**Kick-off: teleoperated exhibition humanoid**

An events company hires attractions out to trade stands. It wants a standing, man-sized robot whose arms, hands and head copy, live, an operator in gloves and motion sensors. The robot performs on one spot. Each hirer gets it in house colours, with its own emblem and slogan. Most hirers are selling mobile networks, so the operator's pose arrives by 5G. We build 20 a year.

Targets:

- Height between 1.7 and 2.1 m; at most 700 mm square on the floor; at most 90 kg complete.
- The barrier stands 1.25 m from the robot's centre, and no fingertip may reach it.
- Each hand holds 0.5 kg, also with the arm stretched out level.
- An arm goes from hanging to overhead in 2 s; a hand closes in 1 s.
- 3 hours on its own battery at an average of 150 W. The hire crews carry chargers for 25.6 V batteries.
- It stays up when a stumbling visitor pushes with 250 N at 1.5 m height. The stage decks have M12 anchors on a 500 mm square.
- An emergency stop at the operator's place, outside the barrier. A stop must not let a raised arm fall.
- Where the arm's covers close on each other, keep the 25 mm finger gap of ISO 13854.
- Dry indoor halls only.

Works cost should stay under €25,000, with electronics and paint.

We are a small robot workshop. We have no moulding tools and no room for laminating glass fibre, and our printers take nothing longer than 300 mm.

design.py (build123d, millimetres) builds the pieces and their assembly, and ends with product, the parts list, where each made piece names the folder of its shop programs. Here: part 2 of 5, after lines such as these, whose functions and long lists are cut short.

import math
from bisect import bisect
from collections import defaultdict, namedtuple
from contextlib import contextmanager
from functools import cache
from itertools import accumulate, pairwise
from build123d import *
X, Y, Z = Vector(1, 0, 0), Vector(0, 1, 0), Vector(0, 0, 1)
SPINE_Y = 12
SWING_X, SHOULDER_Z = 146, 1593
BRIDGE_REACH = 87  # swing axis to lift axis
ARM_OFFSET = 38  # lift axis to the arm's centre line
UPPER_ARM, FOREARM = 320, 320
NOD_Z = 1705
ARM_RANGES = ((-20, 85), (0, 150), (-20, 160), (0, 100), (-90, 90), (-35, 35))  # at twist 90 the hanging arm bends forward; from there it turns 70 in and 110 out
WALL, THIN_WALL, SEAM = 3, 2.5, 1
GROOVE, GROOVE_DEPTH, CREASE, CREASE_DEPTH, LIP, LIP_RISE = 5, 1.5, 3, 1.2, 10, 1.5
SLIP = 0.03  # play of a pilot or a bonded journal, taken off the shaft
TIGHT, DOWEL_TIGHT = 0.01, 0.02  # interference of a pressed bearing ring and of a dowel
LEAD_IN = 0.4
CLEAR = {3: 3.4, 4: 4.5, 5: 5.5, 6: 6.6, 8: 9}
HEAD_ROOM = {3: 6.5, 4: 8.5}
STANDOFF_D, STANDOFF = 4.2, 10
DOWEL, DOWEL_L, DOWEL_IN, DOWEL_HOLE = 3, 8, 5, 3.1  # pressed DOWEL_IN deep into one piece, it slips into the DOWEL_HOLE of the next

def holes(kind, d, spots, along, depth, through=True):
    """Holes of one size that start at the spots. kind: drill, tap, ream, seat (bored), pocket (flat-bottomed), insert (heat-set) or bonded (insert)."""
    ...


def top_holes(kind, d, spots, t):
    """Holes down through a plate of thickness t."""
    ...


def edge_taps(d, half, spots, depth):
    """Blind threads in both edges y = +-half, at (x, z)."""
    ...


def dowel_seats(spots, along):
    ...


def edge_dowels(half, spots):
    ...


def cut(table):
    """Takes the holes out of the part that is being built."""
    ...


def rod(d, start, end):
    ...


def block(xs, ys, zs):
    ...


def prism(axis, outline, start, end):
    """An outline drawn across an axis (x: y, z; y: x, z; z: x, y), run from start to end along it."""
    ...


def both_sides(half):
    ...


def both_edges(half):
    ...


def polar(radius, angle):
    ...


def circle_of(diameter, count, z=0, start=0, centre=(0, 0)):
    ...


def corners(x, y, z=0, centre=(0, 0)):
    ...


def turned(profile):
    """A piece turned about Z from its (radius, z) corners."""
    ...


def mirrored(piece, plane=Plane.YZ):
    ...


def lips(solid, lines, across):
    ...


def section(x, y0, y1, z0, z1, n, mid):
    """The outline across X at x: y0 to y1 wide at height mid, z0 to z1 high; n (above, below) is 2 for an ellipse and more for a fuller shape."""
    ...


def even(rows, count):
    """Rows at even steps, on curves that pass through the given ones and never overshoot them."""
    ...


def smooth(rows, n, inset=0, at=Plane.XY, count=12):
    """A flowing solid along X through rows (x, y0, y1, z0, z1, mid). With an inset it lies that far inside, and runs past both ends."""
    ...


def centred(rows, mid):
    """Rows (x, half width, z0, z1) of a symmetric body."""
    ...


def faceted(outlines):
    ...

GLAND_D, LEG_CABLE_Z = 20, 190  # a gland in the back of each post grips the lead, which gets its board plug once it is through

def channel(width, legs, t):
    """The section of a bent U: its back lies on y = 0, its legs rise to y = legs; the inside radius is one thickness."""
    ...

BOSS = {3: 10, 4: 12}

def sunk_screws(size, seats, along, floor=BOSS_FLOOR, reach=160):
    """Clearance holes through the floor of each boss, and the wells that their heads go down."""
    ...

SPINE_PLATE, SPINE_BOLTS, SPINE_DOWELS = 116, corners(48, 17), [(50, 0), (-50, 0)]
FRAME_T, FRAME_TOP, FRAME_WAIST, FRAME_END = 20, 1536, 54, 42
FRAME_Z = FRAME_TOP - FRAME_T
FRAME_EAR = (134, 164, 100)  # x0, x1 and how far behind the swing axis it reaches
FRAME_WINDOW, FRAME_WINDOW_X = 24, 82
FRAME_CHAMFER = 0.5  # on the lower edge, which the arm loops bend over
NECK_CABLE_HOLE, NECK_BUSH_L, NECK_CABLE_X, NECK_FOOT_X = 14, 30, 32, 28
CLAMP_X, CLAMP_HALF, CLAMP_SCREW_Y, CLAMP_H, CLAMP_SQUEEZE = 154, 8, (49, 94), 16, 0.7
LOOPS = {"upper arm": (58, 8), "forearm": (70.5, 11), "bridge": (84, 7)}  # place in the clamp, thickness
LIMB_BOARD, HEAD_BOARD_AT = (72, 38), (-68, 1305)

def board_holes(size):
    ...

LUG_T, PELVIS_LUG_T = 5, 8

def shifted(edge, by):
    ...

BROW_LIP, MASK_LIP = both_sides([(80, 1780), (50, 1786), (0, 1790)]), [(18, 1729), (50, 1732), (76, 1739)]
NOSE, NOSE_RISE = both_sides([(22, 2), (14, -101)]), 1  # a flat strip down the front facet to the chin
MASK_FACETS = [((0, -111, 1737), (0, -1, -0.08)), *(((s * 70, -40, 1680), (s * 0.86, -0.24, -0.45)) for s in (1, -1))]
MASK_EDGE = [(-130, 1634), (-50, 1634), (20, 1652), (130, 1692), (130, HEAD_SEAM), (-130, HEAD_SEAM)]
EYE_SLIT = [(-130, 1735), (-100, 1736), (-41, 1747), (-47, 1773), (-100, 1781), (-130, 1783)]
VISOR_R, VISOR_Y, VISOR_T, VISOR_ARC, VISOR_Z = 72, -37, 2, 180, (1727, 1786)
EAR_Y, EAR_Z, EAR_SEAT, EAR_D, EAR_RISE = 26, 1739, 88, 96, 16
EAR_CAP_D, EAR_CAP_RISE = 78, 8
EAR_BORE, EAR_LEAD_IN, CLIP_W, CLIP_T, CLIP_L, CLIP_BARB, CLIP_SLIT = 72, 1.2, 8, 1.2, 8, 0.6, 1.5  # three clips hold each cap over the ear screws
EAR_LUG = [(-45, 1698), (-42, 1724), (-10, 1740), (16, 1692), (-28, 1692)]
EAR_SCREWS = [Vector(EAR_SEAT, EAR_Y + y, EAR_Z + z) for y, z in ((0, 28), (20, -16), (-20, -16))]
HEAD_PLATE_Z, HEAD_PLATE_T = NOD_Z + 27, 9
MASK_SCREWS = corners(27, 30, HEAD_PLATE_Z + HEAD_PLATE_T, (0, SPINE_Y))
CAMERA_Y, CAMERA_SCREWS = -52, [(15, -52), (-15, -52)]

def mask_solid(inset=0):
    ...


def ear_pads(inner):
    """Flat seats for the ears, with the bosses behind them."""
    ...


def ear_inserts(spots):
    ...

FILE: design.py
@cache
def make_face_mask():
    plate_top = HEAD_PLATE_Z + HEAD_PLATE_T
    with BuildPart() as part:
        add(mask_solid())
        lips(mask_solid(), [[(s * x, z) for x, z in MASK_LIP] for s in (1, -1)], -Y)
        with BuildSketch(Plane(MASK_FACETS[0][0], x_dir=X, z_dir=MASK_FACETS[0][1]).offset(NOSE_RISE)):
            Polygon(*NOSE[::-1], align=None)
        extrude(amount=-8)
        add(mask_solid(THIN_WALL), mode=Mode.SUBTRACT)
        add(ear_pads(mask_solid(THIN_WALL / 2)))
        seat = block((-55, 55), (-130, -70), (VISOR_Z[0] - WALL, 1750)) & mask_solid(THIN_WALL / 2)
        add(seat.cut(rod(2 * VISOR_R - 8, (0, VISOR_Y, 1700), (0, VISOR_Y, 1800))))
        add(rod(2 * VISOR_R, (0, VISOR_Y, VISOR_Z[0]), (0, VISOR_Y, 1800)) & block((-80, 80), (-130, VISOR_Y), (1700, 1800)), mode=Mode.SUBTRACT)
        for p in MASK_SCREWS:  # arms that lie on the head plate
            add(block((math.copysign(abs(p.X) - 6, p.X), math.copysign(90, p.X)), (p.Y - 7, p.Y + 7), (plate_top, plate_top + LUG_T)) & mask_solid(THIN_WALL / 2))
        add(prism("x", MASK_EDGE, -100, 100), mode=Mode.INTERSECT)
        add(prism("x", EYE_SLIT, -100, 100), mode=Mode.SUBTRACT)
        cut(ear_inserts(EAR_SCREWS[1:]) + holes("drill", CLEAR[3], MASK_SCREWS, Z, LUG_T))
    return part.part


@cache
def make_visor():
    with BuildPart() as part:
        with BuildSketch(Plane.XZ):
            with Locations((VISOR_R - VISOR_T, 0)):
                Rectangle(VISOR_T, VISOR_Z[1] - VISOR_Z[0], align=Align.MIN)
        revolve(axis=Axis.Z, revolution_arc=VISOR_ARC)
    return part.part


@cache
def make_left_ear():
    r, side = EAR_D / 2, Plane((EAR_SEAT, EAR_Y, EAR_Z), x_dir=Y, z_dir=X)
    with BuildPart() as part:
        bore, groove, ledge = EAR_BORE / 2, CLIP_BARB + 0.3, EAR_RISE - CLIP_L + 0.1
        add(turned([(0, 0), (r, 0), (r, EAR_RISE - 6), (r - 5, EAR_RISE), (bore + EAR_LEAD_IN, EAR_RISE), (bore, EAR_RISE - 2 * EAR_LEAD_IN), (bore, ledge), (bore + groove, ledge), (bore + groove, LUG_T), (0, LUG_T)]).moved(side.location))
        lug = prism("x", EAR_LUG, 66, EAR_SEAT + 8).cut(mask_solid(-SEAM))
        add(lug.cut(rod(EAR_D - 5, (50, EAR_Y, EAR_Z), (EAR_SEAT, EAR_Y, EAR_Z)), rod(EAR_CAP_D, (50, EAR_Y, EAR_Z), (120, EAR_Y, EAR_Z))))
        cut(holes("drill", CLEAR[3], EAR_SCREWS, X, LUG_T))
    return part.part


@cache
def make_right_ear():
    return mirrored(make_left_ear())


@cache
def make_ear_cap():
    r, spigot, barb, end = EAR_CAP_D / 2, EAR_BORE / 2 - 0.2, EAR_BORE / 2 + CLIP_BARB, -CLIP_L - 2
    clip = [(spigot - CLIP_T, end), (spigot - 0.2, end), (barb, -CLIP_L - 0.4), (barb, -CLIP_L), (spigot, -CLIP_L)]
    with BuildPart() as part:
        with BuildSketch(Plane.XZ):
            with BuildLine():
                Polyline((0, EAR_CAP_RISE), (0, EAR_CAP_RISE - WALL), (spigot - CLIP_T, 3), *clip, (spigot, 0), (r, 0), (r, 3), (r - 3, 6))
                RadiusArc((r - 3, 6), (0, EAR_CAP_RISE), -330)
            make_face()
        revolve(axis=Axis.Z)
        with BuildSketch(Plane.XY.offset(-3)):
            Circle(r)
            with PolarLocations(spigot, 3):
                Rectangle(10, CLIP_W + CLIP_SLIT, mode=Mode.SUBTRACT)
        extrude(amount=end, mode=Mode.SUBTRACT)
        with BuildSketch():
            with PolarLocations(spigot, 3):
                with GridLocations(0, CLIP_W + CLIP_SLIT, 1, 2):
                    Rectangle(5, CLIP_SLIT)
        extrude(amount=end, mode=Mode.SUBTRACT)
        add(block((-r, -spigot - 0.5), (-4, 4), (0, 1.2)), mode=Mode.SUBTRACT)  # notch to lever it off, underneath
    return part.part


@cache
def make_head_plate():
    with BuildPart() as part:
        with BuildSketch(Plane.XY.offset(HEAD_PLATE_Z)):
            with Locations((0, SPINE_Y)):
                RectangleRounded(68, 74, 7)
            with Locations((0, CAMERA_Y + 12)):
                RectangleRounded(42, 38, 6)
        extrude(amount=HEAD_PLATE_T)
        top = HEAD_PLATE_Z + HEAD_PLATE_T
        cut(holes("insert", 3, MASK_SCREWS + [(x, y, top) for x, y in CAMERA_SCREWS], -Z, 0))
        cut(holes("insert", 3, circle_of(HAND_FLANGE, 4, HEAD_PLATE_Z, 45, (0, SPINE_Y)), Z, 0))
    return part.part


# ---------------------------------------------------------------- shoulder and arm mechanism

# Bought joint modules: case, pilot and its height, case screws (size, count, circle), flange and its height, spigot, flange screws (count, circle)
Module = namedtuple("Module", "d length pilot pilot_h screw count circle flange flange_h spigot bolts bolt_circle")
LARGE = Module(80, 64, 58, 5, 4, 6, 72, 46, 9, 12, 6, 30)
SMALL = Module(56, 53, 42, 4, 3, 4, 49, 27, 7, 8, 4, 18)
SPIGOT_H = 3
ARM_BEARING, SERVO_BEARING, IDLER_BEARING, WRIST_BEARING = (30, 42, 7), (20, 32, 7), (8, 16, 5), (4, 9, 4)
BRIDGE_HALF, BRIDGE_INNER, BRIDGE_TAIL, CHEEK_T = 41, 33, 38, 6
FLOOR_T, FLOOR_END, FLOOR_SCREW_X, FLOOR_DOWEL_X = 12, 44, (-25, 5, 35), (-10, 20)
COVER_T, COVER_END, COVER_SCREWS = 10, 68, [(-32, -8), (-32, 22)]
RUNNING_GAP, FINGER_GAP = 3, 25  # the finger's gap of ISO 13854
# The lift module's lead runs back under the bridge, inboard of all that lifts, through a saddle under the rear cheek
LIFT_SOCKET_TURN, MODULE_LEAD_R = 120, 58
LIFT_LEAD_X, LIFT_LEAD_Z, _ = Vector(BRIDGE_REACH, 0) + Vector(polar(MODULE_LEAD_R, -LIFT_SOCKET_TURN))
SADDLE, SADDLE_H, SADDLE_SCREWS, SADDLE_FLARE = (24, 12), -LIFT_LEAD_Z - BRIDGE_HALF, [(8, 0), (-8, 0)], 1.5
YOKE_INNER, YOKE_T, YOKE_R = BRIDGE_INNER + CHEEK_T + RUNNING_GAP, 6, 24
CROSS_X, CROSS_T, CROSS_HALF, CROSS_SCREW_Z, CROSS_DOWEL_Z = 48, 10, 30, (-22, 0, 22), (-11, 11)
CAP_SCREWS = [(33, 14), (33, 48)]
HOUSING_X, HOUSING_L, HOUSING_H, HOUSING_LIP = 62, 38, 56, 3
HOUSING_SCREWS = corners(11, 14, centre=(HOUSING_X + HOUSING_L / 2, 0))
HOUSING_DOWELS = [(p.X, 0) for p in HOUSING_SCREWS[:2]]
ROOT_INNER, ROOT_T, ROOT_R, ROOT_HALF = FRAME_WAIST / 2, 4, 31, 21  # the wrist's servo housing also stands between the neck posts
PRONG_INNER, PRONG_T, PRONG_HALF = ROOT_INNER + ROOT_T + RUNNING_GAP, 5, 22
GLAND_BLOCK, GLAND_BLOCK_T, GLAND_SCREW = 36, 10, 13
UPPER_GLAND_X, FORE_GLAND_X, PLUG_HOLE, FORE_PLUG_HOLE = 190, 54, 26, 30
UPPER_SHELL_SCREWS = [(x, -10) for x in (122, 156, 190, 244)]
FORE_SHELL_SCREW_X = (88, 215)
FORE_BOARD_X = 138
END_GAP = 0.5  # the twist module's pilot and the spindle's collar stand this far off the bearings, so that no screw clamps through them
SLEEVE_L = HOUSING_L - HOUSING_LIP - SMALL.pilot_h - 2 * ARM_BEARING[2] - END_GAP


def case_screws(module, z=0, centre=(0, 0)):
    return circle_of(module.circle, module.count, z, 180 / module.count, centre)


def flange_screws(module, z=0, centre=(0, 0)):
    return circle_of(module.bolt_circle, module.bolts, z, 180 / module.bolts, centre)


def clocking(module, z=0, centre=(0, 0)):
    """Where the pin stands that gives a module's output its zero."""
    return circle_of(module.bolt_circle, 1, z, 0, centre)


def flange_holes(module, t, centre=(0, 0)):
    """What a plate needs to sit on a module's output: pilot bore, screw holes and the hole for the clocking pin."""
    return top_holes("ream", module.spigot, [centre], t) + top_holes("drill", CLEAR[4], flange_screws(module, 0, centre), t) + top_holes("drill", DOWEL_HOLE, clocking(module, 0, centre), t)


def plate(outline, t, table):
    with BuildPart() as part:
        extrude(outline, amount=t)
        cut(table)
    return part.part


FRAME_HOLES = (
    holes("seat", LARGE.pilot, [(s * SWING_X, 0) for s in (1, -1)], Z, FRAME_T)
    + top_holes("drill", CLEAR[4], [p for s in (1, -1) for p in case_screws(LARGE, 0, (s * SWING_X, 0))], FRAME_T)
    + top_holes("drill", CLEAR[6], SPINE_BOLTS, FRAME_T)
    + holes("drill", DOWEL_HOLE, SPINE_DOWELS, Z, DOWEL_IN, False)
    + top_holes("drill", NECK_CABLE_HOLE, [(NECK_CABLE_X, 0), (-NECK_CABLE_X, 0)], FRAME_T)
    + top_holes("drill", FRAME_WINDOW, [(s * FRAME_WINDOW_X, 0) for s in (1, -1)], FRAME_T)
    + holes("tap", 4, [(s * CLAMP_X, y, 0) for s in (1, -1) for y in CLAMP_SCREW_Y], Z, 11, False)
    + edge_taps(4, FRAME_WAIST / 2, [(NECK_FOOT_X, FRAME_T / 2), (-NECK_FOOT_X, FRAME_T / 2)], 10)
)


def frame_outline():
    x0, x1, reach = FRAME_EAR
    with BuildSketch() as sketch:
        Rectangle(2 * SWING_X, FRAME_WAIST)
        with Locations((SWING_X, 0), (-SWING_X, 0)):
            Circle(FRAME_END)
        with Locations(((x0 + x1) / 2, 0), (-(x0 + x1) / 2, 0)):
            Rectangle(x1 - x0, reach, align=(Align.CENTER, Align.MIN))
        fillet(sketch.vertices().filter_by(lambda v: v.Y > FRAME_END or abs(v.Y) > 20 and abs(v.X) < x1 + 1), 4)
    return sketch.sketch


@cache
def make_shoulder_frame():
    with BuildPart() as part:
        extrude(frame_outline(), amount=FRAME_T)
        chamfer(part.edges().group_by(Axis.Z)[0], FRAME_CHAMFER)
        cut(FRAME_HOLES)
    return part.part


@cache
def make_cable_clamp():
    y0, y1 = CLAMP_SCREW_Y
    with BuildPart() as part:
        with BuildSketch(Plane.YZ):
            with Locations(((y0 + y1) / 2, -CLAMP_H / 2)):
                Rectangle(y1 - y0 + 10, CLAMP_H)
            for y, d in LOOPS.values():
                with Locations((y, 0)):
                    SlotOverall(2 * (d - CLAMP_SQUEEZE), d, rotation=90, mode=Mode.SUBTRACT)
        extrude(amount=CLAMP_HALF, both=True)
        cut(holes("drill", CLEAR[4], [(0, y, 0) for y in CLAMP_SCREW_Y], -Z, CLAMP_H))
    return part.part


HUB_H = SHOULDER_Z - BRIDGE_HALF - FRAME_Z - LARGE.flange_h
HUB_R, HUB_SPIGOT = LARGE.pilot / 2 - 2, (LARGE.spigot - SLIP) / 2  # the hub runs clear of the frame: the module's crossed roller bearing alone carries it
HUB_INSIDE = [(LARGE.spigot / 2 + LEAD_IN, 0), (LARGE.spigot / 2, LEAD_IN), (LARGE.spigot / 2, SPIGOT_H + 1), (4, SPIGOT_H + 1), (4, HUB_H + SPIGOT_H)]
HUB_OUTSIDE = [
    (HUB_R - LEAD_IN, 0), (HUB_R, LEAD_IN), (HUB_R, HUB_H - LEAD_IN), (HUB_R - LEAD_IN, HUB_H),
    (HUB_SPIGOT, HUB_H), (HUB_SPIGOT, HUB_H + SPIGOT_H - LEAD_IN), (HUB_SPIGOT - LEAD_IN, HUB_H + SPIGOT_H),
]
HUB_HOLES = top_holes("drill", CLEAR[4], flange_screws(LARGE), HUB_H) + holes("drill", DOWEL_HOLE, clocking(LARGE), Z, SPIGOT_H + 1, False) + dowel_seats(clocking(LARGE, HUB_H), -Z)


def turned_piece(outside, inside, table=()):
    with BuildPart() as part:
        add(turned([*outside, *inside[::-1]]))
        if table:
            cut(table)
    return part.part


@cache
def make_swing_hub():
    return turned_piece(HUB_OUTSIDE, HUB_INSIDE, HUB_HOLES)


def bar_outline(x0, x1, half):
    with BuildSketch() as sketch:
        with Locations(((x0 + x1) / 2, 0)):
            RectangleRounded(x1 - x0, 2 * half, 1)
    return sketch.sketch


# The floor is drawn underside up, as it is milled
FLOOR_HOLES = flange_holes(LARGE, FLOOR_T) + edge_taps(5, BRIDGE_INNER, [(x, FLOOR_T / 2) for x in FLOOR_SCREW_X], 11.5) + edge_dowels(BRIDGE_INNER, [(x, FLOOR_T / 2) for x in FLOOR_DOWEL_X])


def floor_outline():
    return bar_outline(-BRIDGE_TAIL, FLOOR_END, BRIDGE_INNER)


@cache
def make_bridge_floor():
    return plate(floor_outline(), FLOOR_T, FLOOR_HOLES)


def cheek_outline():
    with BuildSketch() as sketch:
        with Locations((-BRIDGE_TAIL, 0)):
            Rectangle(BRIDGE_TAIL + BRIDGE_REACH, 2 * BRIDGE_HALF, align=(Align.MIN, Align.CENTER))
        with Locations((BRIDGE_REACH, 0)):
            Circle(BRIDGE_HALF)
        fillet(sketch.vertices().group_by(Axis.X)[0], 2)
    return sketch.sketch


FLOOR_SCREWS = [(x, FLOOR_T / 2 - BRIDGE_HALF) for x in FLOOR_SCREW_X]
FLOOR_DOWELS = [(x, FLOOR_T / 2 - BRIDGE_HALF) for x in FLOOR_DOWEL_X]
CHEEK_HOLES = top_holes("drill", CLEAR[5], FLOOR_SCREWS, CHEEK_T) + top_holes("drill", DOWEL_HOLE, FLOOR_DOWELS, CHEEK_T) + top_holes("drill", CLEAR[4], COVER_SCREWS, CHEEK_T)
CHEEK_HOLES += holes("tap", 3, [(LIFT_LEAD_X + x, -BRIDGE_HALF, CHEEK_T / 2) for x, _ in SADDLE_SCREWS], Y, 8, False)
DRIVE_CHEEK_HOLES = CHEEK_HOLES + top_holes("seat", LARGE.pilot, [(BRIDGE_REACH, 0)], CHEEK_T) + top_holes("drill", CLEAR[4], case_screws(LARGE, 0, (BRIDGE_REACH, 0)), CHEEK_T)
IDLER_CHEEK_HOLES = CHEEK_HOLES + top_holes("ream", IDLER_BEARING[0], [(BRIDGE_REACH, 0)], CHEEK_T)


@cache
def make_drive_cheek():
    return plate(cheek_outline(), CHEEK_T, DRIVE_CHEEK_HOLES)


@cache
def make_idler_cheek():
    return plate(cheek_outline(), CHEEK_T, IDLER_CHEEK_HOLES)


@cache
def make_lead_saddle():
    """One half; the other is the same piece turned over."""
    with BuildPart() as part:
        with BuildSketch():
            RectangleRounded(*SADDLE, 3)
        extrude(amount=SADDLE_H)
        with BuildSketch(Plane.XZ):
            with Locations((0, -CLAMP_SQUEEZE / 2)):
                Circle(LOOPS["bridge"][1] / 2)
        extrude(amount=SADDLE[1], both=True, mode=Mode.SUBTRACT)
        fillet(part.edges(Select.LAST).filter_by(GeomType.CIRCLE), SADDLE_FLARE)
        cut(top_holes("drill", CLEAR[3], SADDLE_SCREWS, SADDLE_H))
    return part.part


@cache
def make_bridge_cover():
    foot = FLOOR_T - BRIDGE_HALF
    with BuildPart() as part:
        with BuildSketch(Plane.XZ) as sketch:
            Polygon((-BRIDGE_TAIL, foot), (COVER_T + 2 - BRIDGE_TAIL, foot), (COVER_T + 2 - BRIDGE_TAIL, BRIDGE_HALF - WALL), (COVER_END, BRIDGE_HALF - WALL), (COVER_END, BRIDGE_HALF), (-BRIDGE_TAIL, BRIDGE_HALF), align=None)
            fillet(sketch.vertices().group_by(Axis.X)[0].sort_by(Axis.Y)[-1], 2)
        extrude(amount=BRIDGE_INNER, both=True)
        add(block((WALL - BRIDGE_TAIL, 0), (13 - BRIDGE_INNER, BRIDGE_INNER - 13), (foot, BRIDGE_HALF - WALL)), mode=Mode.SUBTRACT)
        cut([hole for s in (1, -1) for hole in holes("insert", 4, [(x, s * BRIDGE_INNER, z) for x, z in COVER_SCREWS], -s * Y, 0)])
    return part.part


def yoke_outline(up):
    end, top, low = CROSS_X + CROSS_T + 2, ARM_OFFSET + CROSS_HALF, ARM_OFFSET - CROSS_HALF
    with BuildSketch() as sketch:
        Circle(YOKE_R)
        Polygon(*[(x, up * z) for x, z in (polar(YOKE_R, -60), (end, low), (end, top), (28, top), polar(YOKE_R, 135), (0, 0))][::up], align=None)
        fillet(sketch.vertices().filter_by(lambda v: v.X > YOKE_R), 3)
    return sketch.sketch


CROSS_SCREWS = [(CROSS_X + CROSS_T / 2, ARM_OFFSET + z) for z in CROSS_SCREW_Z]
CROSS_DOWELS = [(CROSS_X + CROSS_T / 2, ARM_OFFSET + z) for z in CROSS_DOWEL_Z]


def yoke_holes(up):
    rows = (("drill", CLEAR[5], CROSS_SCREWS), ("drill", DOWEL_HOLE, CROSS_DOWELS), ("tap", 3, CAP_SCREWS))
    return [hole for kind, d, spots in rows for hole in top_holes(kind, d, [(x, up * z) for x, z in spots], YOKE_T)]


DRIVE_YOKE_HOLES = yoke_holes(1) + flange_holes(LARGE, YOKE_T)
IDLER_YOKE_HOLES = yoke_holes(-1) + top_holes("seat", IDLER_BEARING[1] - TIGHT, [(0, 0)], YOKE_T)


@cache
def make_drive_yoke_plate():
    return plate(yoke_outline(1), YOKE_T, DRIVE_YOKE_HOLES)


@cache
def make_idler_yoke_plate():
    return plate(yoke_outline(-1), YOKE_T, IDLER_YOKE_HOLES)


AXLE_R, AXLE_SPIGOT, AXLE_COLLAR = (IDLER_BEARING[0] - SLIP) / 2, ROOT_T - 0.2, RUNNING_GAP - 1
AXLE_END = AXLE_COLLAR + IDLER_BEARING[2]
AXLE_PRESS = (IDLER_BEARING[0] + 0.03) / 2
AXLE_OUTSIDE = [
    (AXLE_PRESS - LEAD_IN, -AXLE_SPIGOT), (AXLE_PRESS, LEAD_IN - AXLE_SPIGOT), (AXLE_PRESS, 0), (4.9, 0), (5.2, 0.3), (5.2, AXLE_COLLAR),
    (AXLE_R, AXLE_COLLAR), (AXLE_R, AXLE_END - LEAD_IN), (AXLE_R - LEAD_IN, AXLE_END),
]
AXLE_INSIDE = [(0, -AXLE_SPIGOT), (0, AXLE_END)]


@cache
def make_idler_axle():
    return turned_piece(AXLE_OUTSIDE, AXLE_INSIDE)


CROSS_HOLES = flange_holes(SMALL, CROSS_T) + edge_taps(5, YOKE_INNER, [(z, CROSS_T / 2) for z in CROSS_SCREW_Z], 11.5) + edge_dowels(YOKE_INNER, [(z, CROSS_T / 2) for z in CROSS_DOWEL_Z])


def cross_outline():
    return bar_outline(-CROSS_HALF, CROSS_HALF, YOKE_INNER)


@cache
def make_cross_plate():
    return plate(cross_outline(), CROSS_T, CROSS_HOLES)


def twist_housing_outline():
    with BuildSketch() as sketch:
        Rectangle(HOUSING_H, 2 * PRONG_INNER)
        chamfer(sketch.vertices(), 7)
    return sketch.sketch


TWIST_HOUSING_HOLES = (
    holes("seat", ARM_BEARING[1] - TIGHT, [(0, 0, HOUSING_L)], -Z, HOUSING_L - HOUSING_LIP, False)
    + holes("pocket", ARM_BEARING[1] - 3, [(0, 0, HOUSING_LIP)], -Z, HOUSING_LIP)
    + top_holes("drill", CLEAR[3], case_screws(SMALL), HOUSING_L)
    + edge_taps(4, PRONG_INNER, [(p.Y, p.X - HOUSING_X) for p in HOUSING_SCREWS], 8.5)
    + edge_dowels(PRONG_INNER, [(z, x - HOUSING_X) for x, z in HOUSING_DOWELS])
)


@cache
def make_twist_housing():
    return plate(twist_housing_outline(), HOUSING_L, TWIST_HOUSING_HOLES)


SPINDLE_COLLAR = HOUSING_X + HOUSING_LIP - CROSS_X - CROSS_T - END_GAP
SPINDLE_L = SPINDLE_COLLAR + 2 * (END_GAP + ARM_BEARING[2]) + SLEEVE_L
SPINDLE_FACE = SPINDLE_L - (SMALL.flange_h - SMALL.pilot_h)
SPINDLE_R, SPINDLE_SPIGOT = (ARM_BEARING[0] - SLIP) / 2, (SMALL.spigot - SLIP) / 2
SPINDLE_OUTSIDE = [
    (SPINDLE_SPIGOT - LEAD_IN, -SPIGOT_H), (SPINDLE_SPIGOT, LEAD_IN - SPIGOT_H), (SPINDLE_SPIGOT, 0), (SPINDLE_R + 1.5 - LEAD_IN, 0), (SPINDLE_R + 1.5, LEAD_IN), (SPINDLE_R + 1.5, SPINDLE_COLLAR),
    (SPINDLE_R, SPINDLE_COLLAR), (SPINDLE_R, SPINDLE_L - LEAD_IN), (SPINDLE_R - LEAD_IN, SPINDLE_L),
]
SPINDLE_INSIDE = [
    (2.5, -SPIGOT_H), (2.5, SPINDLE_FACE - SPIGOT_H - 1), (SMALL.spigot / 2, SPINDLE_FACE - SPIGOT_H - 1), (SMALL.spigot / 2, SPINDLE_FACE - LEAD_IN), (SMALL.spigot / 2 + LEAD_IN, SPINDLE_FACE),
    (SMALL.flange / 2 + 0.3, SPINDLE_FACE), (SMALL.flange / 2 + 0.3, SPINDLE_L),
]
SPINDLE_HOLES = holes("drill", CLEAR[4], flange_screws(SMALL), Z, SPINDLE_FACE) + holes("drill", DOWEL_HOLE, clocking(SMALL, SPINDLE_FACE), -Z, SPIGOT_H + 1, False) + dowel_seats(clocking(SMALL), Z)
SLEEVE_R = ARM_BEARING[1] / 2 - 0.05
SLEEVE_OUTSIDE = [(SLEEVE_R - LEAD_IN, 0), (SLEEVE_R, LEAD_IN), (SLEEVE_R, SLEEVE_L - LEAD_IN), (SLEEVE_R - LEAD_IN, SLEEVE_L)]
SLEEVE_INSIDE = [(19.25, 0), (19.25, SLEEVE_L)]


@cache
def make_twist_spindle():
    return turned_piece(SPINDLE_OUTSIDE, SPINDLE_INSIDE, SPINDLE_HOLES)


@cache
def make_bearing_sleeve():
    return turned_piece(SLEEVE_OUTSIDE, SLEEVE_INSIDE)


# The plates fall away before the elbow, a finger's gap from the forearm's shell at the full bend; a flat cover closes the room between them
ELBOW_RELIEF = [(250, PRONG_HALF), (288, 0), (UPPER_ARM, 0)]
ELBOW_COVER_EDGE, ELBOW_COVER_SCREWS = [(238, 20), (248, 20), (285, -1.5), (285, -10), (270, -10), (238, 14)], [(262, 4), (276, -3)]


def prong_outline(up):
    start = HOUSING_X + 2
    with BuildSketch() as sketch:
        Polygon(*[(x, up * z) for x, z in ((start, -PRONG_HALF), (UPPER_ARM, -PRONG_HALF), *ELBOW_RELIEF[::-1], (start, PRONG_HALF))][::up], align=None)
        with Locations((UPPER_ARM, 0)):
            Circle(PRONG_HALF)
        fillet(sketch.vertices().filter_by(lambda v: v.X < UPPER_ARM - 1), 3)
        with Locations((140, up * 6), (230, up * 6)):
            SlotOverall(44, 16, mode=Mode.SUBTRACT)
    return sketch.sketch


@cache
def make_elbow_cover():
    with BuildPart() as part:
        with BuildSketch(Plane.XZ):
            Polygon(*ELBOW_COVER_EDGE, align=None)
        extrude(amount=PRONG_INNER, both=True)
        add(prism("y", [*((x, z - WALL) for x, z in ELBOW_COVER_EDGE[:3]), (300, -20), (220, -20)], 10 - PRONG_INNER, PRONG_INNER - 10), mode=Mode.SUBTRACT)
        cut([hole for s in (1, -1) for hole in holes("insert", 3, [(x, s * PRONG_INNER, z) for x, z in ELBOW_COVER_SCREWS], -s * Y, 0)])
    return part.part


UPPER_GLAND_SCREWS = [(UPPER_GLAND_X + s * GLAND_SCREW, 0) for s in (1, -1)]
FORE_GLAND_SCREWS = [(FORE_GLAND_X + s * GLAND_SCREW, 0) for s in (1, -1)]


def prong_holes(up):
    rows = (("drill", CLEAR[4], [*HOUSING_SCREWS, *UPPER_GLAND_SCREWS]), ("drill", DOWEL_HOLE, HOUSING_DOWELS), ("drill", CLEAR[3], ELBOW_COVER_SCREWS), ("tap", 3, UPPER_SHELL_SCREWS))
    return [hole for kind, d, spots in rows for hole in top_holes(kind, d, [(x, up * z) for x, z, *_ in spots], PRONG_T)]


DRIVE_PRONG_HOLES = prong_holes(1) + flange_holes(SMALL, PRONG_T, (UPPER_ARM, 0))
IDLER_PRONG_HOLES = prong_holes(-1) + top_holes("seat", IDLER_BEARING[1] - TIGHT, [(UPPER_ARM, 0)], PRONG_T)


@cache
def make_drive_arm_plate():
    return plate(prong_outline(1), PRONG_T, DRIVE_PRONG_HOLES)

@cache
def make_idler_arm_plate():
    return plate(prong_outline(-1), PRONG_T, IDLER_PRONG_HOLES)


def gland_block_outline(half):
    return bar_outline(-GLAND_BLOCK / 2, GLAND_BLOCK / 2, half)


def gland_block_holes(half):
    return top_holes("tap", GLAND_D, [(0, 0)], GLAND_BLOCK_T) + edge_taps(4, half, [(s * GLAND_SCREW, GLAND_BLOCK_T / 2) for s in (1, -1)], 9.5)


@cache
def make_arm_gland_block():
    return plate(gland_block_outline(PRONG_INNER), GLAND_BLOCK_T, gland_block_holes(PRONG_INNER))


@cache
def make_forearm_gland_block():
    return plate(gland_block_outline(ROOT_INNER), GLAND_BLOCK_T, gland_block_holes(ROOT_INNER))


# ---------------------------------------------------------------- servo head: the turn and bend of each wrist and of the neck
# X runs along the limb from the bend axis, which is Z

# Standard servo, 40 x 20 x 40, holes on 48 x 10, 25-tooth spline with a disc horn; measured from its shaft and the underside of its tabs
SERVO_BODY, SERVO_HALF, SERVO_LOW, SERVO_HIGH = (-10, 30), 10, -28, 10
SERVO_TABS, SERVO_TAB_T, SERVO_HOLES = (-17, 37), 3, corners(24, 5, centre=(10, 0))
HORN, HORN_TOP, HORN_CIRCLE, HORN_BORE = 22, 16, 14, 6
HORN_FLOAT = 0.5  # the turning servo's horn has no centre screw and stands this far up its spline, so that only the two bearings locate the spindle
SERVO_HOUSING_X, SERVO_HOUSING_L, SERVO_HOUSING_HALF = -78.5, 27.5, 17
SERVO_HOUSING_SCREWS, SERVO_HOUSING_DOWELS = [(-58, 11), (-58, -11), (-72, 0)], [(-72, 11), (-72, -11)]
CARRIER_X, CARRIER_END, CARRIER_HALF, CARRIER_TOP, CARRIER_FOOT, CARRIER_FLOOR = -48, 17.5, 12, 13, -21, 4
CARRIER_WALL = 8
KEEPERS, KEEPER_L = [(0, y, SERVO_HOUSING_L) for y in (19.5, -19.5)], 6  # flanged screws whose heads hold the outer rings in their seat
BRACKET_T, BRACKET_X, BRACKET_HALF = 2, 27, 15
# Without power the hand sinks until a notch in its bracket meets a pin in the carrier, just past the controller's limit
WRIST_STOP, STOP_PIN_R, NOTCH_R = ARM_RANGES[5][1] + 2, 13, 11
STOP_PIN = Vector(-STOP_PIN_R, 0, CARRIER_FOOT + CARRIER_FLOOR)
BRACKET_LEGS = (CARRIER_FOOT - 2, CARRIER_TOP + HORN_TOP)  # inner faces
HAND_FLANGE = 30  # four M3 on this circle
NECK_POST_EDGE = [(SERVO_HOUSING_X + SERVO_HOUSING_L, 19), (-68, 31), (-108, 31), (-122, 38), (FRAME_Z - NOD_Z, 38)]  # narrow where the chin passes


def servo_housing_outline():
    with BuildSketch() as sketch:
        Polygon(*both_edges([(39, 9), (SERVO_HOUSING_HALF, ROOT_INNER), (-SERVO_HOUSING_HALF, ROOT_INNER), (-20, 12)]), align=None)
    return sketch.sketch


def servo_pocket_outline():
    with BuildSketch() as sketch:
        with Locations((sum(SERVO_BODY) / 2, 0)):
            RectangleRounded(SERVO_BODY[1] - SERVO_BODY[0] + 1, 2 * SERVO_HALF + 1, 2.5)
    return sketch.sketch


SERVO_POCKET = SERVO_HIGH - SERVO_TAB_T + 1
SERVO_SEAT = 2 * SERVO_BEARING[2]
SERVO_HOUSING_HOLES = (
    holes("seat", SERVO_BEARING[1] - TIGHT, [(0, 0, SERVO_HOUSING_L)], -Z, SERVO_SEAT, False)
    + holes("pocket", SERVO_BEARING[1] - 4, [(0, 0, SERVO_HOUSING_L - SERVO_SEAT)], -Z, 2, False)
    + holes("pocket", HORN + 1, [(0, 0, SERVO_HOUSING_L - SERVO_SEAT - 2)], -Z, SERVO_HOUSING_L - SERVO_SEAT - 2)
    + holes("tap", 4, KEEPERS, -Z, KEEPER_L + 1.5, False)
    + holes("tap", 3, SERVO_HOLES, Z, 8, False)
    + edge_taps(3, ROOT_INNER, [(z, x - SERVO_HOUSING_X) for x, z in SERVO_HOUSING_SCREWS], 7)
    + edge_dowels(ROOT_INNER, [(z, x - SERVO_HOUSING_X) for x, z in SERVO_HOUSING_DOWELS])
)


@cache
def make_servo_housing():
    with BuildPart() as part:
        extrude(servo_housing_outline(), amount=SERVO_HOUSING_L)
        extrude(servo_pocket_outline(), amount=SERVO_POCKET, mode=Mode.SUBTRACT)
        cut(SERVO_HOUSING_HOLES)
    return part.part


HORN_X = SERVO_HOUSING_X - SERVO_TAB_T + HORN_TOP + HORN_FLOAT  # the inner rings lie between the horn's rim and the spindle's collar
STUB_L, STUB_R, STUB_SPIGOT = CARRIER_X - HORN_X, (SERVO_BEARING[0] - SLIP) / 2, (HORN_BORE - SLIP) / 2
STUB_COLLAR = SERVO_HOUSING_X + SERVO_HOUSING_L - HORN_X
STUB_OUTSIDE = [
    (STUB_SPIGOT - LEAD_IN, -2), (STUB_SPIGOT, LEAD_IN - 2), (STUB_SPIGOT, 0), (STUB_R - LEAD_IN, 0), (STUB_R, LEAD_IN), (STUB_R, STUB_COLLAR), (STUB_R + 1.5, STUB_COLLAR), (STUB_R + 1.5, STUB_L - LEAD_IN), (STUB_R + 1.5 - LEAD_IN, STUB_L),
    (STUB_SPIGOT, STUB_L), (STUB_SPIGOT, STUB_L + 2 - LEAD_IN), (STUB_SPIGOT - LEAD_IN, STUB_L + 2),
]
STUB_INSIDE = [(0, -2), (0, STUB_L + 2)]
STUB_BOLT_Y = (HORN_CIRCLE / 2, -HORN_CIRCLE / 2)
STUB_HOLES = top_holes("drill", CLEAR[3], [(0, y) for y in STUB_BOLT_Y], STUB_L)


@cache
def make_servo_spindle():
    return turned_piece(STUB_OUTSIDE, STUB_INSIDE, STUB_HOLES)


def carrier_outline():
    """Drawn lying on its side: Y is the bend axis."""
    near, far = -SERVO_BODY[1] - 0.5, -SERVO_BODY[0] + 0.5
    with BuildSketch() as sketch:
        with Locations((CARRIER_X, CARRIER_FOOT)):
            Rectangle(CARRIER_END - CARRIER_X, CARRIER_TOP - CARRIER_FOOT, align=Align.MIN)
        with Locations((near, CARRIER_FOOT + CARRIER_FLOOR)):
            RectangleRounded(far - near, 60, 3.5, align=Align.MIN, mode=Mode.SUBTRACT)
    return sketch.sketch


CARRIER_W = 2 * CARRIER_HALF
CARRIER_HOLES = (
    holes("tap", 3, [(-p.X, CARRIER_TOP, CARRIER_HALF + p.Y) for p in SERVO_HOLES], -Y, 6, False)
    + holes("tap", 3, [(0, CARRIER_FOOT, CARRIER_HALF)], Y, CARRIER_FLOOR)
    + holes("ream", DOWEL - DOWEL_TIGHT, [(STOP_PIN.X, CARRIER_FOOT, CARRIER_HALF)], Y, CARRIER_FLOOR)
    + holes("ream", HORN_BORE, [(CARRIER_X, 0, CARRIER_HALF)], X, 18)
    + holes("pocket", 6.2, [(CARRIER_END, 0, CARRIER_HALF + y) for y in STUB_BOLT_Y], -X, CARRIER_END - CARRIER_X - CARRIER_WALL, False)
    + holes("drill", CLEAR[3], [(CARRIER_X, 0, CARRIER_HALF + y) for y in STUB_BOLT_Y], X, CARRIER_WALL)
)


@cache
def make_servo_carrier():
    return plate(carrier_outline(), CARRIER_W, CARRIER_HOLES)


BRACKET_REAM = holes("ream", WRIST_BEARING[1] - TIGHT, [(0, 0, BRACKET_LEGS[0] - BRACKET_T)], Z, BRACKET_T)


def bracket_leg():
    """A leg seen along the bend axis."""
    flank = 180 - WRIST_STOP - math.degrees(math.asin(DOWEL / 2 / STOP_PIN_R))
    with BuildSketch() as sketch:
        Circle(BRACKET_HALF)
        Polygon((0, 0), polar(2 * BRACKET_HALF, flank), polar(2 * BRACKET_HALF, -flank), align=None, mode=Mode.SUBTRACT)
        Circle(NOTCH_R)
        Rectangle(BRACKET_X, 2 * BRACKET_HALF, align=(Align.MIN, Align.CENTER))
    return sketch.sketch


@cache
def make_horn_bracket():
    low, high = BRACKET_LEGS
    with BuildPart() as part:
        with BuildSketch(Plane((BRACKET_X, 0, (low + high) / 2), x_dir=Z, z_dir=-Y)):
            add(channel(high - low + 2 * BRACKET_T, BRACKET_X + BRACKET_HALF + 1, BRACKET_T))
        extrude(amount=BRACKET_HALF, both=True)
        extrude(bracket_leg(), amount=40, both=True, mode=Mode.INTERSECT)
        cut(BRACKET_REAM + holes("drill", CLEAR[3], circle_of(HORN_CIRCLE, 4, high), Z, BRACKET_T) + holes("drill", HORN_BORE, [(0, 0, high)], Z, BRACKET_T))
        cut(holes("drill", CLEAR[3], [(BRACKET_X, p.X, p.Y) for p in circle_of(HAND_FLANGE, 4, 0, 45)], -X, BRACKET_T))
    return part.part


def root_outline():
    end = FOREARM + SERVO_HOUSING_X + SERVO_HOUSING_L
    with BuildSketch() as sketch:
        Circle(ROOT_R)
        Polygon(*both_edges([(end, SERVO_HOUSING_HALF), (225, SERVO_HOUSING_HALF), (180, ROOT_HALF), (0, ROOT_HALF)]), align=None)
        fillet(sketch.vertices().group_by(Axis.X)[-1], 3)
        with Locations((FORE_BOARD_X, 0)):
            SlotOverall(72, 18, mode=Mode.SUBTRACT)
        with Locations((194, 0)):
            SlotOverall(26, 18, mode=Mode.SUBTRACT)
    return sketch.sketch


ELBOW_SCREWS = circle_of(SMALL.circle, SMALL.count)
FORE_STANDOFFS = [p + X * FORE_BOARD_X for p in board_holes(LIMB_BOARD)]
ROOT_HOLES = (
    top_holes("drill", CLEAR[4], FORE_GLAND_SCREWS, ROOT_T)
    + top_holes("drill", CLEAR[3], [(FOREARM + x, z) for x, z in SERVO_HOUSING_SCREWS], ROOT_T)
    + top_holes("drill", DOWEL_HOLE, [(FOREARM + x, z) for x, z in SERVO_HOUSING_DOWELS], ROOT_T)
    + top_holes("tap", 3, [(x, 0) for x in FORE_SHELL_SCREW_X], ROOT_T)
)
DRIVE_ROOT_HOLES = ROOT_HOLES + top_holes("seat", SMALL.pilot, [(0, 0)], ROOT_T) + top_holes("drill", CLEAR[3], ELBOW_SCREWS, ROOT_T) + top_holes("drill", HEAD_ROOM[3], FORE_STANDOFFS, ROOT_T)
IDLER_ROOT_HOLES = ROOT_HOLES + top_holes("ream", IDLER_BEARING[0], [(0, 0)], ROOT_T) + top_holes("drill", STANDOFF_D, FORE_STANDOFFS, ROOT_T)


@cache
def make_drive_forearm_plate():
    return plate(root_outline(), ROOT_T, DRIVE_ROOT_HOLES)


@cache
def make_idler_forearm_plate():
    return plate(root_outline(), ROOT_T, IDLER_ROOT_HOLES)


NECK_FOOT_SCREWS = [(FRAME_Z + FRAME_T / 2 - NOD_Z, s * NECK_FOOT_X) for s in (1, -1)]
NECK_POST_HOLES = top_holes("drill", CLEAR[3], SERVO_HOUSING_SCREWS, ROOT_T) + top_holes("drill", DOWEL_HOLE, SERVO_HOUSING_DOWELS, ROOT_T) + top_holes("drill", CLEAR[4], NECK_FOOT_SCREWS, ROOT_T)


def neck_post_outline():
    with BuildSketch() as sketch:
        Polygon(*both_edges(NECK_POST_EDGE), align=None)
        fillet(sketch.vertices(), 3)
    return sketch.sketch


@cache
def make_neck_post():
    return plate(neck_post_outline(), ROOT_T, NECK_POST_HOLES)


# ---------------------------------------------------------------- arm shells

# The cap's arch ends, and its ears pass the cheeks, a finger's gap from the bridge at full lift. Rows are (place along the limb, foot of the arch, crown)
CAP_ROWS = [(-47, 60, 88), (5, 62, 95), (40, 55, 110), (80, 44, 119), (120, 38, 118)]
CAP_HALF, CAP_RIM = YOKE_INNER + FINGER_GAP + WALL, 7
CAP_EAR = [(22, 81), (-3, 69), (-28, 49), (-41, 17), (-31, -11), (-4, -24), (30, -15), (76, 20)]
CAP_EDGE = [(95, 62), (100, 92), (94, 130), (3, 130), (25, 92)]
# Rows are (place along the limb, half width, underside, top)
UPPER_ROWS = centred([(74, 50, -51, 48), (125, 54, -55, 56), (195, 53, -54, 55), (255, 50, -50, 47), (300, 48, -46, 42), (338, 46, -41, 36)], 12)
UPPER_FULLNESS = (2.3, 3)
UPPER_SEAM = [(70, 16), (104, 3), (150, -2), (215, 0), (268, 8)]
BICEPS_FACET = [(197, 73), (242, 23)]  # leaves a finger's gap of 25 to the forearm at the full bend
BICEPS_SLOTS = [(7, 72, 3), (24, 38, 7)]  # up the facet, length, width
BICEPS_END, ELBOW_TIP = [(246, 70), (246, 23), (268, 14)], [(300, -10), (326, -30), (326, -70)]  # the tip ends a finger's gap from the straight forearm's mouth
ELBOW_CREASE = [(256, 0), (274, -20), (316, -33), (316, -30.5), (275.5, -18), (259, 0)]
BICEPS_BANDS, BAND_W, BAND_RISE, BAND_FOOT = (142, 175, 208), 9, 2.5, 20
UPPER_DIAMOND = [(135, -38), (185, -33), (240, -36), (185, -43)]
TONGUE, TONGUE_T = 12, 3
# Forearm rows are (place, half width, half height, corner bevel)
FORE_ROWS = [(24, 44, 48, 22), (86, 47, 53, 25), (150, 45, 49, 24), (FOREARM, 39, 41, 21)]
FORE_MOUTH = [(27, 14), (52, 44), (52, 70)]
FORE_END = FOREARM - FINGER_GAP  # the rim: a palm bent to its stop stays just in front of the bend axis
FORE_PANEL, PANEL_T = both_edges([(FORE_END - 14, 10), (92, 20), (56, 2)]), 3
FORE_COVER, FORE_COVER_T = both_edges([(FORE_END - 2, 20), (190, 28), (100, 33), (54, 20)]), 3.5
FORE_COVER_SCREWS = [(104, 8), (288, -8)]


def cap_solid(inset=0):
    half, low, arches = CAP_HALF - inset, -40 - inset, []
    for x, foot, crown in CAP_ROWS:
        arch = section(x, -half, half, low, crown - inset, (2.7, 2), foot).edges().sort_by(Axis.Z)[-1]
        arches.append(Wire([arch, *Wire.make_polygon([(x, -half, foot), (x, -half, low), (x, half, low), (x, half, foot)], close=False).edges()]))
    return Solid.make_loft(arches)


def ear_bevel(s):
    path = Edge.make_spline([Vector(x, s * CAP_HALF, z) for x, z in CAP_EAR])
    inward, out = (path % 0).cross(Y), s * Y
    wedge = [path @ 0 + inward * (a * CAP_RIM) + out * (b * GROOVE_DEPTH) for a, b in ((-0.2, -1.2), (1.2, 0.2), (-0.2, 0.2))]
    return Solid.sweep(Face(Wire.make_polygon(wedge)), Wire([path, Edge.make_line(path @ 1, path @ 1 + (path % 1) * 2 * CAP_RIM)]))


@cache
def make_shoulder_cap():
    outer = YOKE_INNER + YOKE_T
    with BuildPart() as part:
        add(cap_solid())
        add(cap_solid(WALL), mode=Mode.SUBTRACT)
        with BuildSketch(Plane.XZ):
            with BuildLine():
                Spline(*CAP_EAR)
                Polyline(CAP_EAR[-1], *CAP_EDGE, CAP_EAR[0])
            make_face()
        extrude(amount=CAP_HALF + 1, both=True, mode=Mode.INTERSECT)
        for s in (1, -1):
            add(ear_bevel(s), mode=Mode.SUBTRACT)
            add([rod(BOSS[3] + 1, (x, s * outer, z), (x, s * (CAP_HALF - WALL / 2), z)) for x, z in CAP_SCREWS])
            cut(sunk_screws(3, [(x, s * outer, z) for x, z in CAP_SCREWS], s * Y))
    return part.part


@cache
def upper_solid(inset=0):
    return smooth(UPPER_ROWS, UPPER_FULLNESS, inset, count=10)


def biceps_band(x):
    """A rib of gable section over the top of the arm."""
    _, y0, y1, z0, z1, mid = min(even(UPPER_ROWS, 300), key=lambda row: abs(row[0] - x))
    ring = lambda at, by: section(x + at, y0 - by, y1 + by, z0 - by, z1 + by, UPPER_FULLNESS, mid)
    return Solid.make_loft([ring(-BAND_W / 2, -1), ring(0, BAND_RISE), ring(BAND_W / 2, -1)], ruled=True) & block((0, 300), (-70, 70), (BAND_FOOT, 70))


@cache
def make_biceps_shell():
    outer = PRONG_INNER + PRONG_T
    beyond = lambda wall: prism("y", [*shifted(BICEPS_FACET, -wall), *((400, z) for _, z in BICEPS_FACET[::-1])], -70, 70)
    with BuildPart() as part:
        add(upper_solid())
        add([biceps_band(x) for x in BICEPS_BANDS])
        add(upper_solid(THIN_WALL).cut(beyond(3.5)), mode=Mode.SUBTRACT)
        add(prism("y", [*((x, z + SEAM) for x, z in UPPER_SEAM), *BICEPS_END[::-1], (70, 70)], -70, 70), mode=Mode.INTERSECT)
        for s in (1, -1):  # tongues that the lower shell's screws pass through
            add([block((x - TONGUE / 2, x + TONGUE / 2), (s * outer, s * (outer + TONGUE_T)), (z - 6, 70)) & upper_solid(THIN_WALL / 2) for x, z in UPPER_SHELL_SCREWS])
            add([block((x - TONGUE / 2, x + TONGUE / 2), (s * outer, s * 60), (BAND_FOOT - 8, BAND_FOOT)) & upper_solid(THIN_WALL / 2) for x, _ in UPPER_SHELL_SCREWS[-1:]])
            cut(holes("drill", CLEAR[3], [(x, s * outer, z) for x, z in UPPER_SHELL_SCREWS], s * Y, TONGUE_T))
        add(beyond(0), mode=Mode.SUBTRACT)
        top, foot = map(Plane.XZ.from_local_coords, BICEPS_FACET)
        with BuildSketch(Plane(foot, x_dir=Y, z_dir=Y.cross(top - foot))):
            for up, *size in BICEPS_SLOTS:
                with Locations((0, up)):
                    SlotOverall(*size)
        extrude(amount=-CREASE_DEPTH, mode=Mode.SUBTRACT)
    return part.part


@cache
def make_upper_arm_shell():
    seat = PRONG_INNER + PRONG_T + TONGUE_T
    with BuildPart() as part:
        add(upper_solid())
        add(upper_solid(THIN_WALL), mode=Mode.SUBTRACT)
        add(prism("y", [*UPPER_SEAM, *ELBOW_TIP, (70, -70)], -70, 70), mode=Mode.INTERSECT)
        for s in (1, -1):
            add([rod(BOSS[3], (x, s * seat, z), (x, s * 70, z)) & upper_solid(THIN_WALL / 2) for x, z in UPPER_SHELL_SCREWS])
            cut(sunk_screws(3, [(x, s * seat, z) for x, z in UPPER_SHELL_SCREWS], s * Y, WALL))
        for outline, deep in ((UPPER_DIAMOND, 1.2), (ELBOW_CREASE, CREASE_DEPTH)):
            add(prism("y", outline, -70, 70).cut(upper_solid(deep)), mode=Mode.SUBTRACT)
        cut(holes("drill", PLUG_HOLE, [(UPPER_GLAND_X, 0, -40)], -Z, 30))
    return part.part


def fore_solid(inset=0):
    outlines = []
    for k, (x, half, high, bevel) in enumerate(FORE_ROWS):
        x += 0.1 * inset * ((k == len(FORE_ROWS) - 1) - (k == 0))
        half, high, bevel = half - inset, high - inset, bevel - 0.586 * inset
        outlines.append([(x, y, z) for y, z in both_sides(both_edges([(half - bevel, high), (half, high - bevel)]))])
    return faceted(outlines)


def fore_size(x, column):
    """The forearm's half width (column 1) or half height (column 2) at x."""
    a, b = next((a, b) for a, b in zip(FORE_ROWS, FORE_ROWS[1:]) if x <= b[0])
    return a[column] + (b[column] - a[column]) * (x - a[0]) / (b[0] - a[0])


PANEL_SEATS = [Vector(x, fore_size(x, 1) + PANEL_T - 1, 0) for x in FORE_SHELL_SCREW_X]
COVER_SEATS = [Vector(x, y, fore_size(x, 2) + 1.5) for x, y in FORE_COVER_SCREWS]


def gland_notch():
    return rod(FORE_PLUG_HOLE, (FORE_GLAND_X, 0, -70), (FORE_GLAND_X, 0, 70))


@cache
def make_forearm_shell():
    """One half; the other is the same piece turned over."""
    outer = ROOT_INNER + ROOT_T
    pilots = [Vector(p.X, abs(p.Y), math.copysign(p.Z, p.Y)) for p in COVER_SEATS]
    with BuildPart() as part:
        add(fore_solid())
        add(fore_solid(THIN_WALL), mode=Mode.SUBTRACT)
        add([rod(BOSS[3] + 2, (x, outer, 0), (x, 60, 0)) & fore_solid(THIN_WALL / 2) for x in FORE_SHELL_SCREW_X])
        add([rod(8, p, (p.X, p.Y, p.Z - math.copysign(11, p.Z))) & fore_solid(THIN_WALL / 2) for p in pilots])
        add(prism("y", both_edges([*FORE_MOUTH, (FORE_END, 70)]), SEAM / 2, 60), mode=Mode.INTERSECT)
        cut(holes("drill", CLEAR[3], [(x, outer, 0) for x in FORE_SHELL_SCREW_X], Y, 30))
        add(gland_notch(), mode=Mode.SUBTRACT)
        cut([hole for p in pilots for hole in holes("drill", 2.3, [p], Z * -math.copysign(1, p.Z), 12)])
    return part.part


@cache
def make_forearm_panel():
    with BuildPart() as part:
        add(fore_solid(-PANEL_T))
        add(prism("y", FORE_PANEL, 20, 60), mode=Mode.INTERSECT)
        add(fore_solid(), mode=Mode.SUBTRACT)
        cut(holes("drill", CLEAR[3], PANEL_SEATS, -Y, 5) + holes("pocket", HEAD_ROOM[3], PANEL_SEATS, Y, 5))
    return part.part


@cache
def make_forearm_cover():
    with BuildPart() as part:
        add(fore_solid(-FORE_COVER_T))
        add(prism("z", FORE_COVER, 20, 70), mode=Mode.INTERSECT)
        add(fore_solid(), mode=Mode.SUBTRACT)
        add(prism("z", both_edges([(120, 0.6), (165, 5), (240, 0.6)]), 20, 70).cut(fore_solid(1.5 - FORE_COVER_T)), mode=Mode.SUBTRACT)
        add(gland_notch(), mode=Mode.SUBTRACT)
        cut(holes("drill", 3.2, COVER_SEATS, -Z, 5) + holes("pocket", HEAD_ROOM[3], COVER_SEATS, Z, 5))
    return part.part


# ---------------------------------------------------------------- hand: X runs along it, the palm looks along +Z, the left thumb lies toward +Y

FINGER_HALF, TIP_HALF, TONGUE_HALF, FORK_HALF, SLOT_HALF = 8, 6.75, 5.5, 5.8, 2.75
PHALANX = {"proximal": 45, "middle": 30, "tip": 30}
FLEX = 85
HEEL_TOP, HEEL_RELIEF = -2.6, 0.4  # with the finger straight, each fork's square heel bears on the next segment
PIVOT, PIN, PIN_GRIP, PIN_PLAY, TONGUE_EYE, CRANK_EYE = 3, 2, 0.03, 0.03, 8, 5.2
PIN_RUN = PIN + PIN_PLAY
CRANK, DRIVE_CRANK, CRANK_ANGLE = 5.5, 9, 90 + FLEX / 2  # of the links and of the actuator
ANCHOR, EYE, DRIVE_EYE = (Plane.XZ.from_local_coords(polar(r, way * CRANK_ANGLE)) for r, way in ((CRANK, 1), (CRANK, -1), (DRIVE_CRANK, -1)))
STROKE = -2 * DRIVE_EYE.X
LINK_T, LINK_Y, LINK_SLOT, LINK_EYE, LINK_W = 1, 2, 1.5, 2.3, 2.6
# A tension spring in the first segment pulls the digit straight, and keeps its pins on one side of their play
SPRING_D, SPRING_WIRE, SPRING_COILS, SPRING_Y = 3.5, 0.5, 55, -0.7
SPRING_FREE, SPRING_L = 33, 37  # inside the hooks, which lie on the pins' far sides; 44.4 with the digit closed
SPRING_WAY, SPRING_TUNNEL = Plane.XZ.from_local_coords(polar(1, -4)), (-6.5, 0.6)
SPRING_POST = X * PHALANX["proximal"] + EYE - SPRING_WAY * (SPRING_L - PIN)
PAD_W, PAD_PROUD, PAD_SUNK, PAD_FROM = 10, 0.5, 2, (15, -2)  # rubber round each fingertip
# Actuator with its motor folded beside the screw, measured from its rear eye
ACTUATOR_EYES, ACTUATOR_X, ACTUATOR_HALF, ACTUATOR_Z, ACTUATOR_ROD, ACTUATOR_LUG = 42, (3, 36), 6, (-5, 17), 4, 5
ACTUATOR_SOCKETS = [Vector(4, y, -6.5) for y in (2.5, -2.5)]
REAR_EYE = DRIVE_EYE - X * ACTUATOR_EYES
ROOT_BACK, ROOT_Z, ROOT_BACK_HALF = -52, (-13.6, 10.6), 6.8  # the root cradles the actuator and takes its thrust
TAIL_SCREW, TAIL_HALF, TAIL_T = Vector(-55.5, 0, -9.5), 3.5, 3.5
FAN_CENTRE, FAN_R = Vector(0, 13), 114
FINGER_ANGLES = {"index": 12, "middle": -1, "ring": -14, "little": -27}
THUMB_AT, THUMB_ANGLE, THUMB_ROLL = (48, 52, 3), 86, 35  # rolled, it closes on the index finger
PALM_ROWS = [(16, -33, 39, -20, 20, 9), (36, -40, 46, -20, 20, 13), (60, -46, 49, -19, 19, 14), (84, -49, 49, -18, 16, 12), (108, -49, 49, -16, 12, 8)]  # x, y0, y1, z0, z1, corner radius
PALM_EDGE = 11  # the palm ends this far behind each knuckle
WEB_END = -32  # of the webs between the fingers' pockets
PALM_RISE, PALM_CUFF, PALM_SLOT, PALM_CREASE = 2, (19, 24), ((27, 34), (-17, 19)), 90
THUMB_BRACKET = [(33, 50), (33, 24), (40, 22), (43, 29), (54, 29), (57, 23), (65, 26), (63, 36), (58, 50)]
PALM_SPLIT, PALM_COVER_X = TAIL_SCREW.Z + TAIL_T, 37
PALM_SCREWS = [(72, 42), (64, -37), (44, -29)]
LEAD_ROOM, LEAD_FLOOR = [(37, -20), (65, -28), (73, -16), (78, 12), (75, 36), (56, 33), (37, 10)], -15.5
PALM_OUTLET, PALM_INLET = Vector(14, -22, -25), Vector(42, -17, -13)
SHORT_PIN, REAR_PIN, LONG_PIN = 10, 14, 2 * FINGER_HALF
HINGE_PINS = (PIN, SHORT_PIN), (PIN, REAR_PIN), (PIN, LONG_PIN), (PIVOT, LONG_PIN)
POCKET_PLAY = 0.3  # a side


def digit_places(s):
    """Each knuckle's frame in the left (s 1) or right (s -1) hand."""
    spots = {name: (*(FAN_CENTRE + Vector(polar(FAN_R, angle))), angle, 0) for name, angle in FINGER_ANGLES.items()}
    spots["thumb"] = (*THUMB_AT, THUMB_ANGLE, THUMB_ROLL)
    return {name: Pos(x, s * y, z) * Rot(0, 0, s * angle) * Rot(s * roll, 0, 0) for name, (x, y, z, angle, roll) in spots.items()}


def cross_holes(d, spots, half):
    return holes("ream", d, [(p.X, half, p.Z) for p in map(Vector, spots)], -Y, 2 * half)


def fork_holes(x, anchored):
    return cross_holes(PIVOT - PIN_GRIP, [X * x], FINGER_HALF) + cross_holes(PIN - PIN_GRIP, [X * x + ANCHOR] * anchored, FINGER_HALF)


def tongue_holes(*pins):
    return cross_holes(PIVOT + PIN_PLAY, [(0, 0, 0)], TONGUE_HALF) + cross_holes(PIN - PIN_GRIP, pins, TONGUE_HALF)


DIGIT_HOLES = {
    "root": fork_holes(0, True) + cross_holes(PIN - PIN_GRIP, [REAR_EYE], REAR_PIN / 2 + 0.5),
    "proximal": tongue_holes(DRIVE_EYE, SPRING_POST) + fork_holes(PHALANX["proximal"], True),
    "middle": tongue_holes(EYE) + fork_holes(PHALANX["middle"], False),
    "tip": tongue_holes(EYE),
}
SEGMENT_START = [(FINGER_HALF + HEEL_RELIEF, FINGER_HALF), (FINGER_HALF + HEEL_RELIEF, HEEL_TOP + HEEL_RELIEF), (FINGER_HALF, HEEL_TOP), (FINGER_HALF, -FINGER_HALF)]


def fork_end(x):
    """The corners of a fork's side at x, from its heel round to the palm side."""
    return [(x + FINGER_HALF, -FINGER_HALF), (x + FINGER_HALF, 0), (x, 0), (x - FINGER_HALF, FINGER_HALF)]


def fork(x):
    """Takes out the room for the next segment's tongue at x."""
    add([rod(2 * FINGER_HALF + 1.4, (x, -FORK_HALF, 0), (x, FORK_HALF, 0)), block((x - 4, x + 10), (-FORK_HALF, FORK_HALF), (-15, 15))], mode=Mode.SUBTRACT)


def tongue(eye):
    """The tongue that runs in the fork before it, with the eye of its crank and a lead-in."""
    r, nose = CRANK_EYE / 2, eye.X - CRANK_EYE / 2
    with BuildPart() as part:
        with BuildSketch(Plane.XZ):
            Polygon((eye.X, eye.Z - r), (2, -FINGER_HALF), (FINGER_HALF, -FINGER_HALF), (10, -7), (10, 2.2), (-2.5, 2.2), (eye.X - 2.2, eye.Z + 1.3), align=None)
            Circle(TONGUE_EYE / 2)
            with Locations((eye.X, eye.Z)):
                Circle(r)
        extrude(amount=TONGUE_HALF, both=True)
        add([prism("z", [(nose, s * (TONGUE_HALF - 0.6)), (nose + 1.2, s * TONGUE_HALF), (nose, s * TONGUE_HALF)], -12, 5) for s in (1, -1)], mode=Mode.SUBTRACT)
    return part.part


def link_slot(xs=(-12, 9), zs=(-12, 10)):
    return block(xs, (-SLOT_HALF, SLOT_HALF), zs)


def phalanx(segment, eye, link_y, slots=()):
    r, length = FINGER_HALF, PHALANX[segment]
    with BuildPart() as part:
        with BuildSketch(Plane.XZ):
            Polygon(*SEGMENT_START, *fork_end(length), align=None)
            with Locations((length, 0)):
                Circle(r)
        extrude(amount=r, both=True)
        add([prism("x", [(s * (r - 2), r), (s * r, r), (s * r, r - 2)], 0, length - r + 2) for s in (1, -1)], mode=Mode.SUBTRACT)
        add(tongue(eye))
        fork(length)
        add([link_slot(), *slots, block((0, length), (link_y - LINK_SLOT / 2, link_y + LINK_SLOT / 2), (-5.5, 10))], mode=Mode.SUBTRACT)
        cut(DIGIT_HOLES[segment])
    return part.part


@cache
def make_proximal_phalanx():
    length = PHALANX["proximal"]
    return phalanx("proximal", DRIVE_EYE, LINK_Y, [link_slot((0, length), SPRING_TUNNEL), link_slot((length - 10, length), (-10, 0))])


@cache
def make_middle_phalanx():
    return phalanx("middle", EYE, -LINK_Y)


def tip_outline():
    with BuildSketch() as sketch:
        Polygon(*SEGMENT_START, (PHALANX["tip"], 1 - FINGER_HALF), (PHALANX["tip"], FINGER_HALF - 2), align=None)
        fillet(sketch.vertices().group_by(Axis.X)[-1], 5)
    return sketch.sketch


def pad_outline():
    outer, inner = (Face(tip_outline().wire().offset_2d(by)) for by in (PAD_PROUD, -PAD_SUNK))
    with BuildSketch() as sketch:
        add(outer)
        add(inner, mode=Mode.SUBTRACT)
        with Locations(PAD_FROM):
            Rectangle(30, 30, align=Align.MIN, mode=Mode.INTERSECT)
    return sketch.sketch


@cache
def make_finger_pad():
    with BuildPart() as part:
        extrude(pad_outline(), amount=PAD_W, dir=Z)
    return part.part
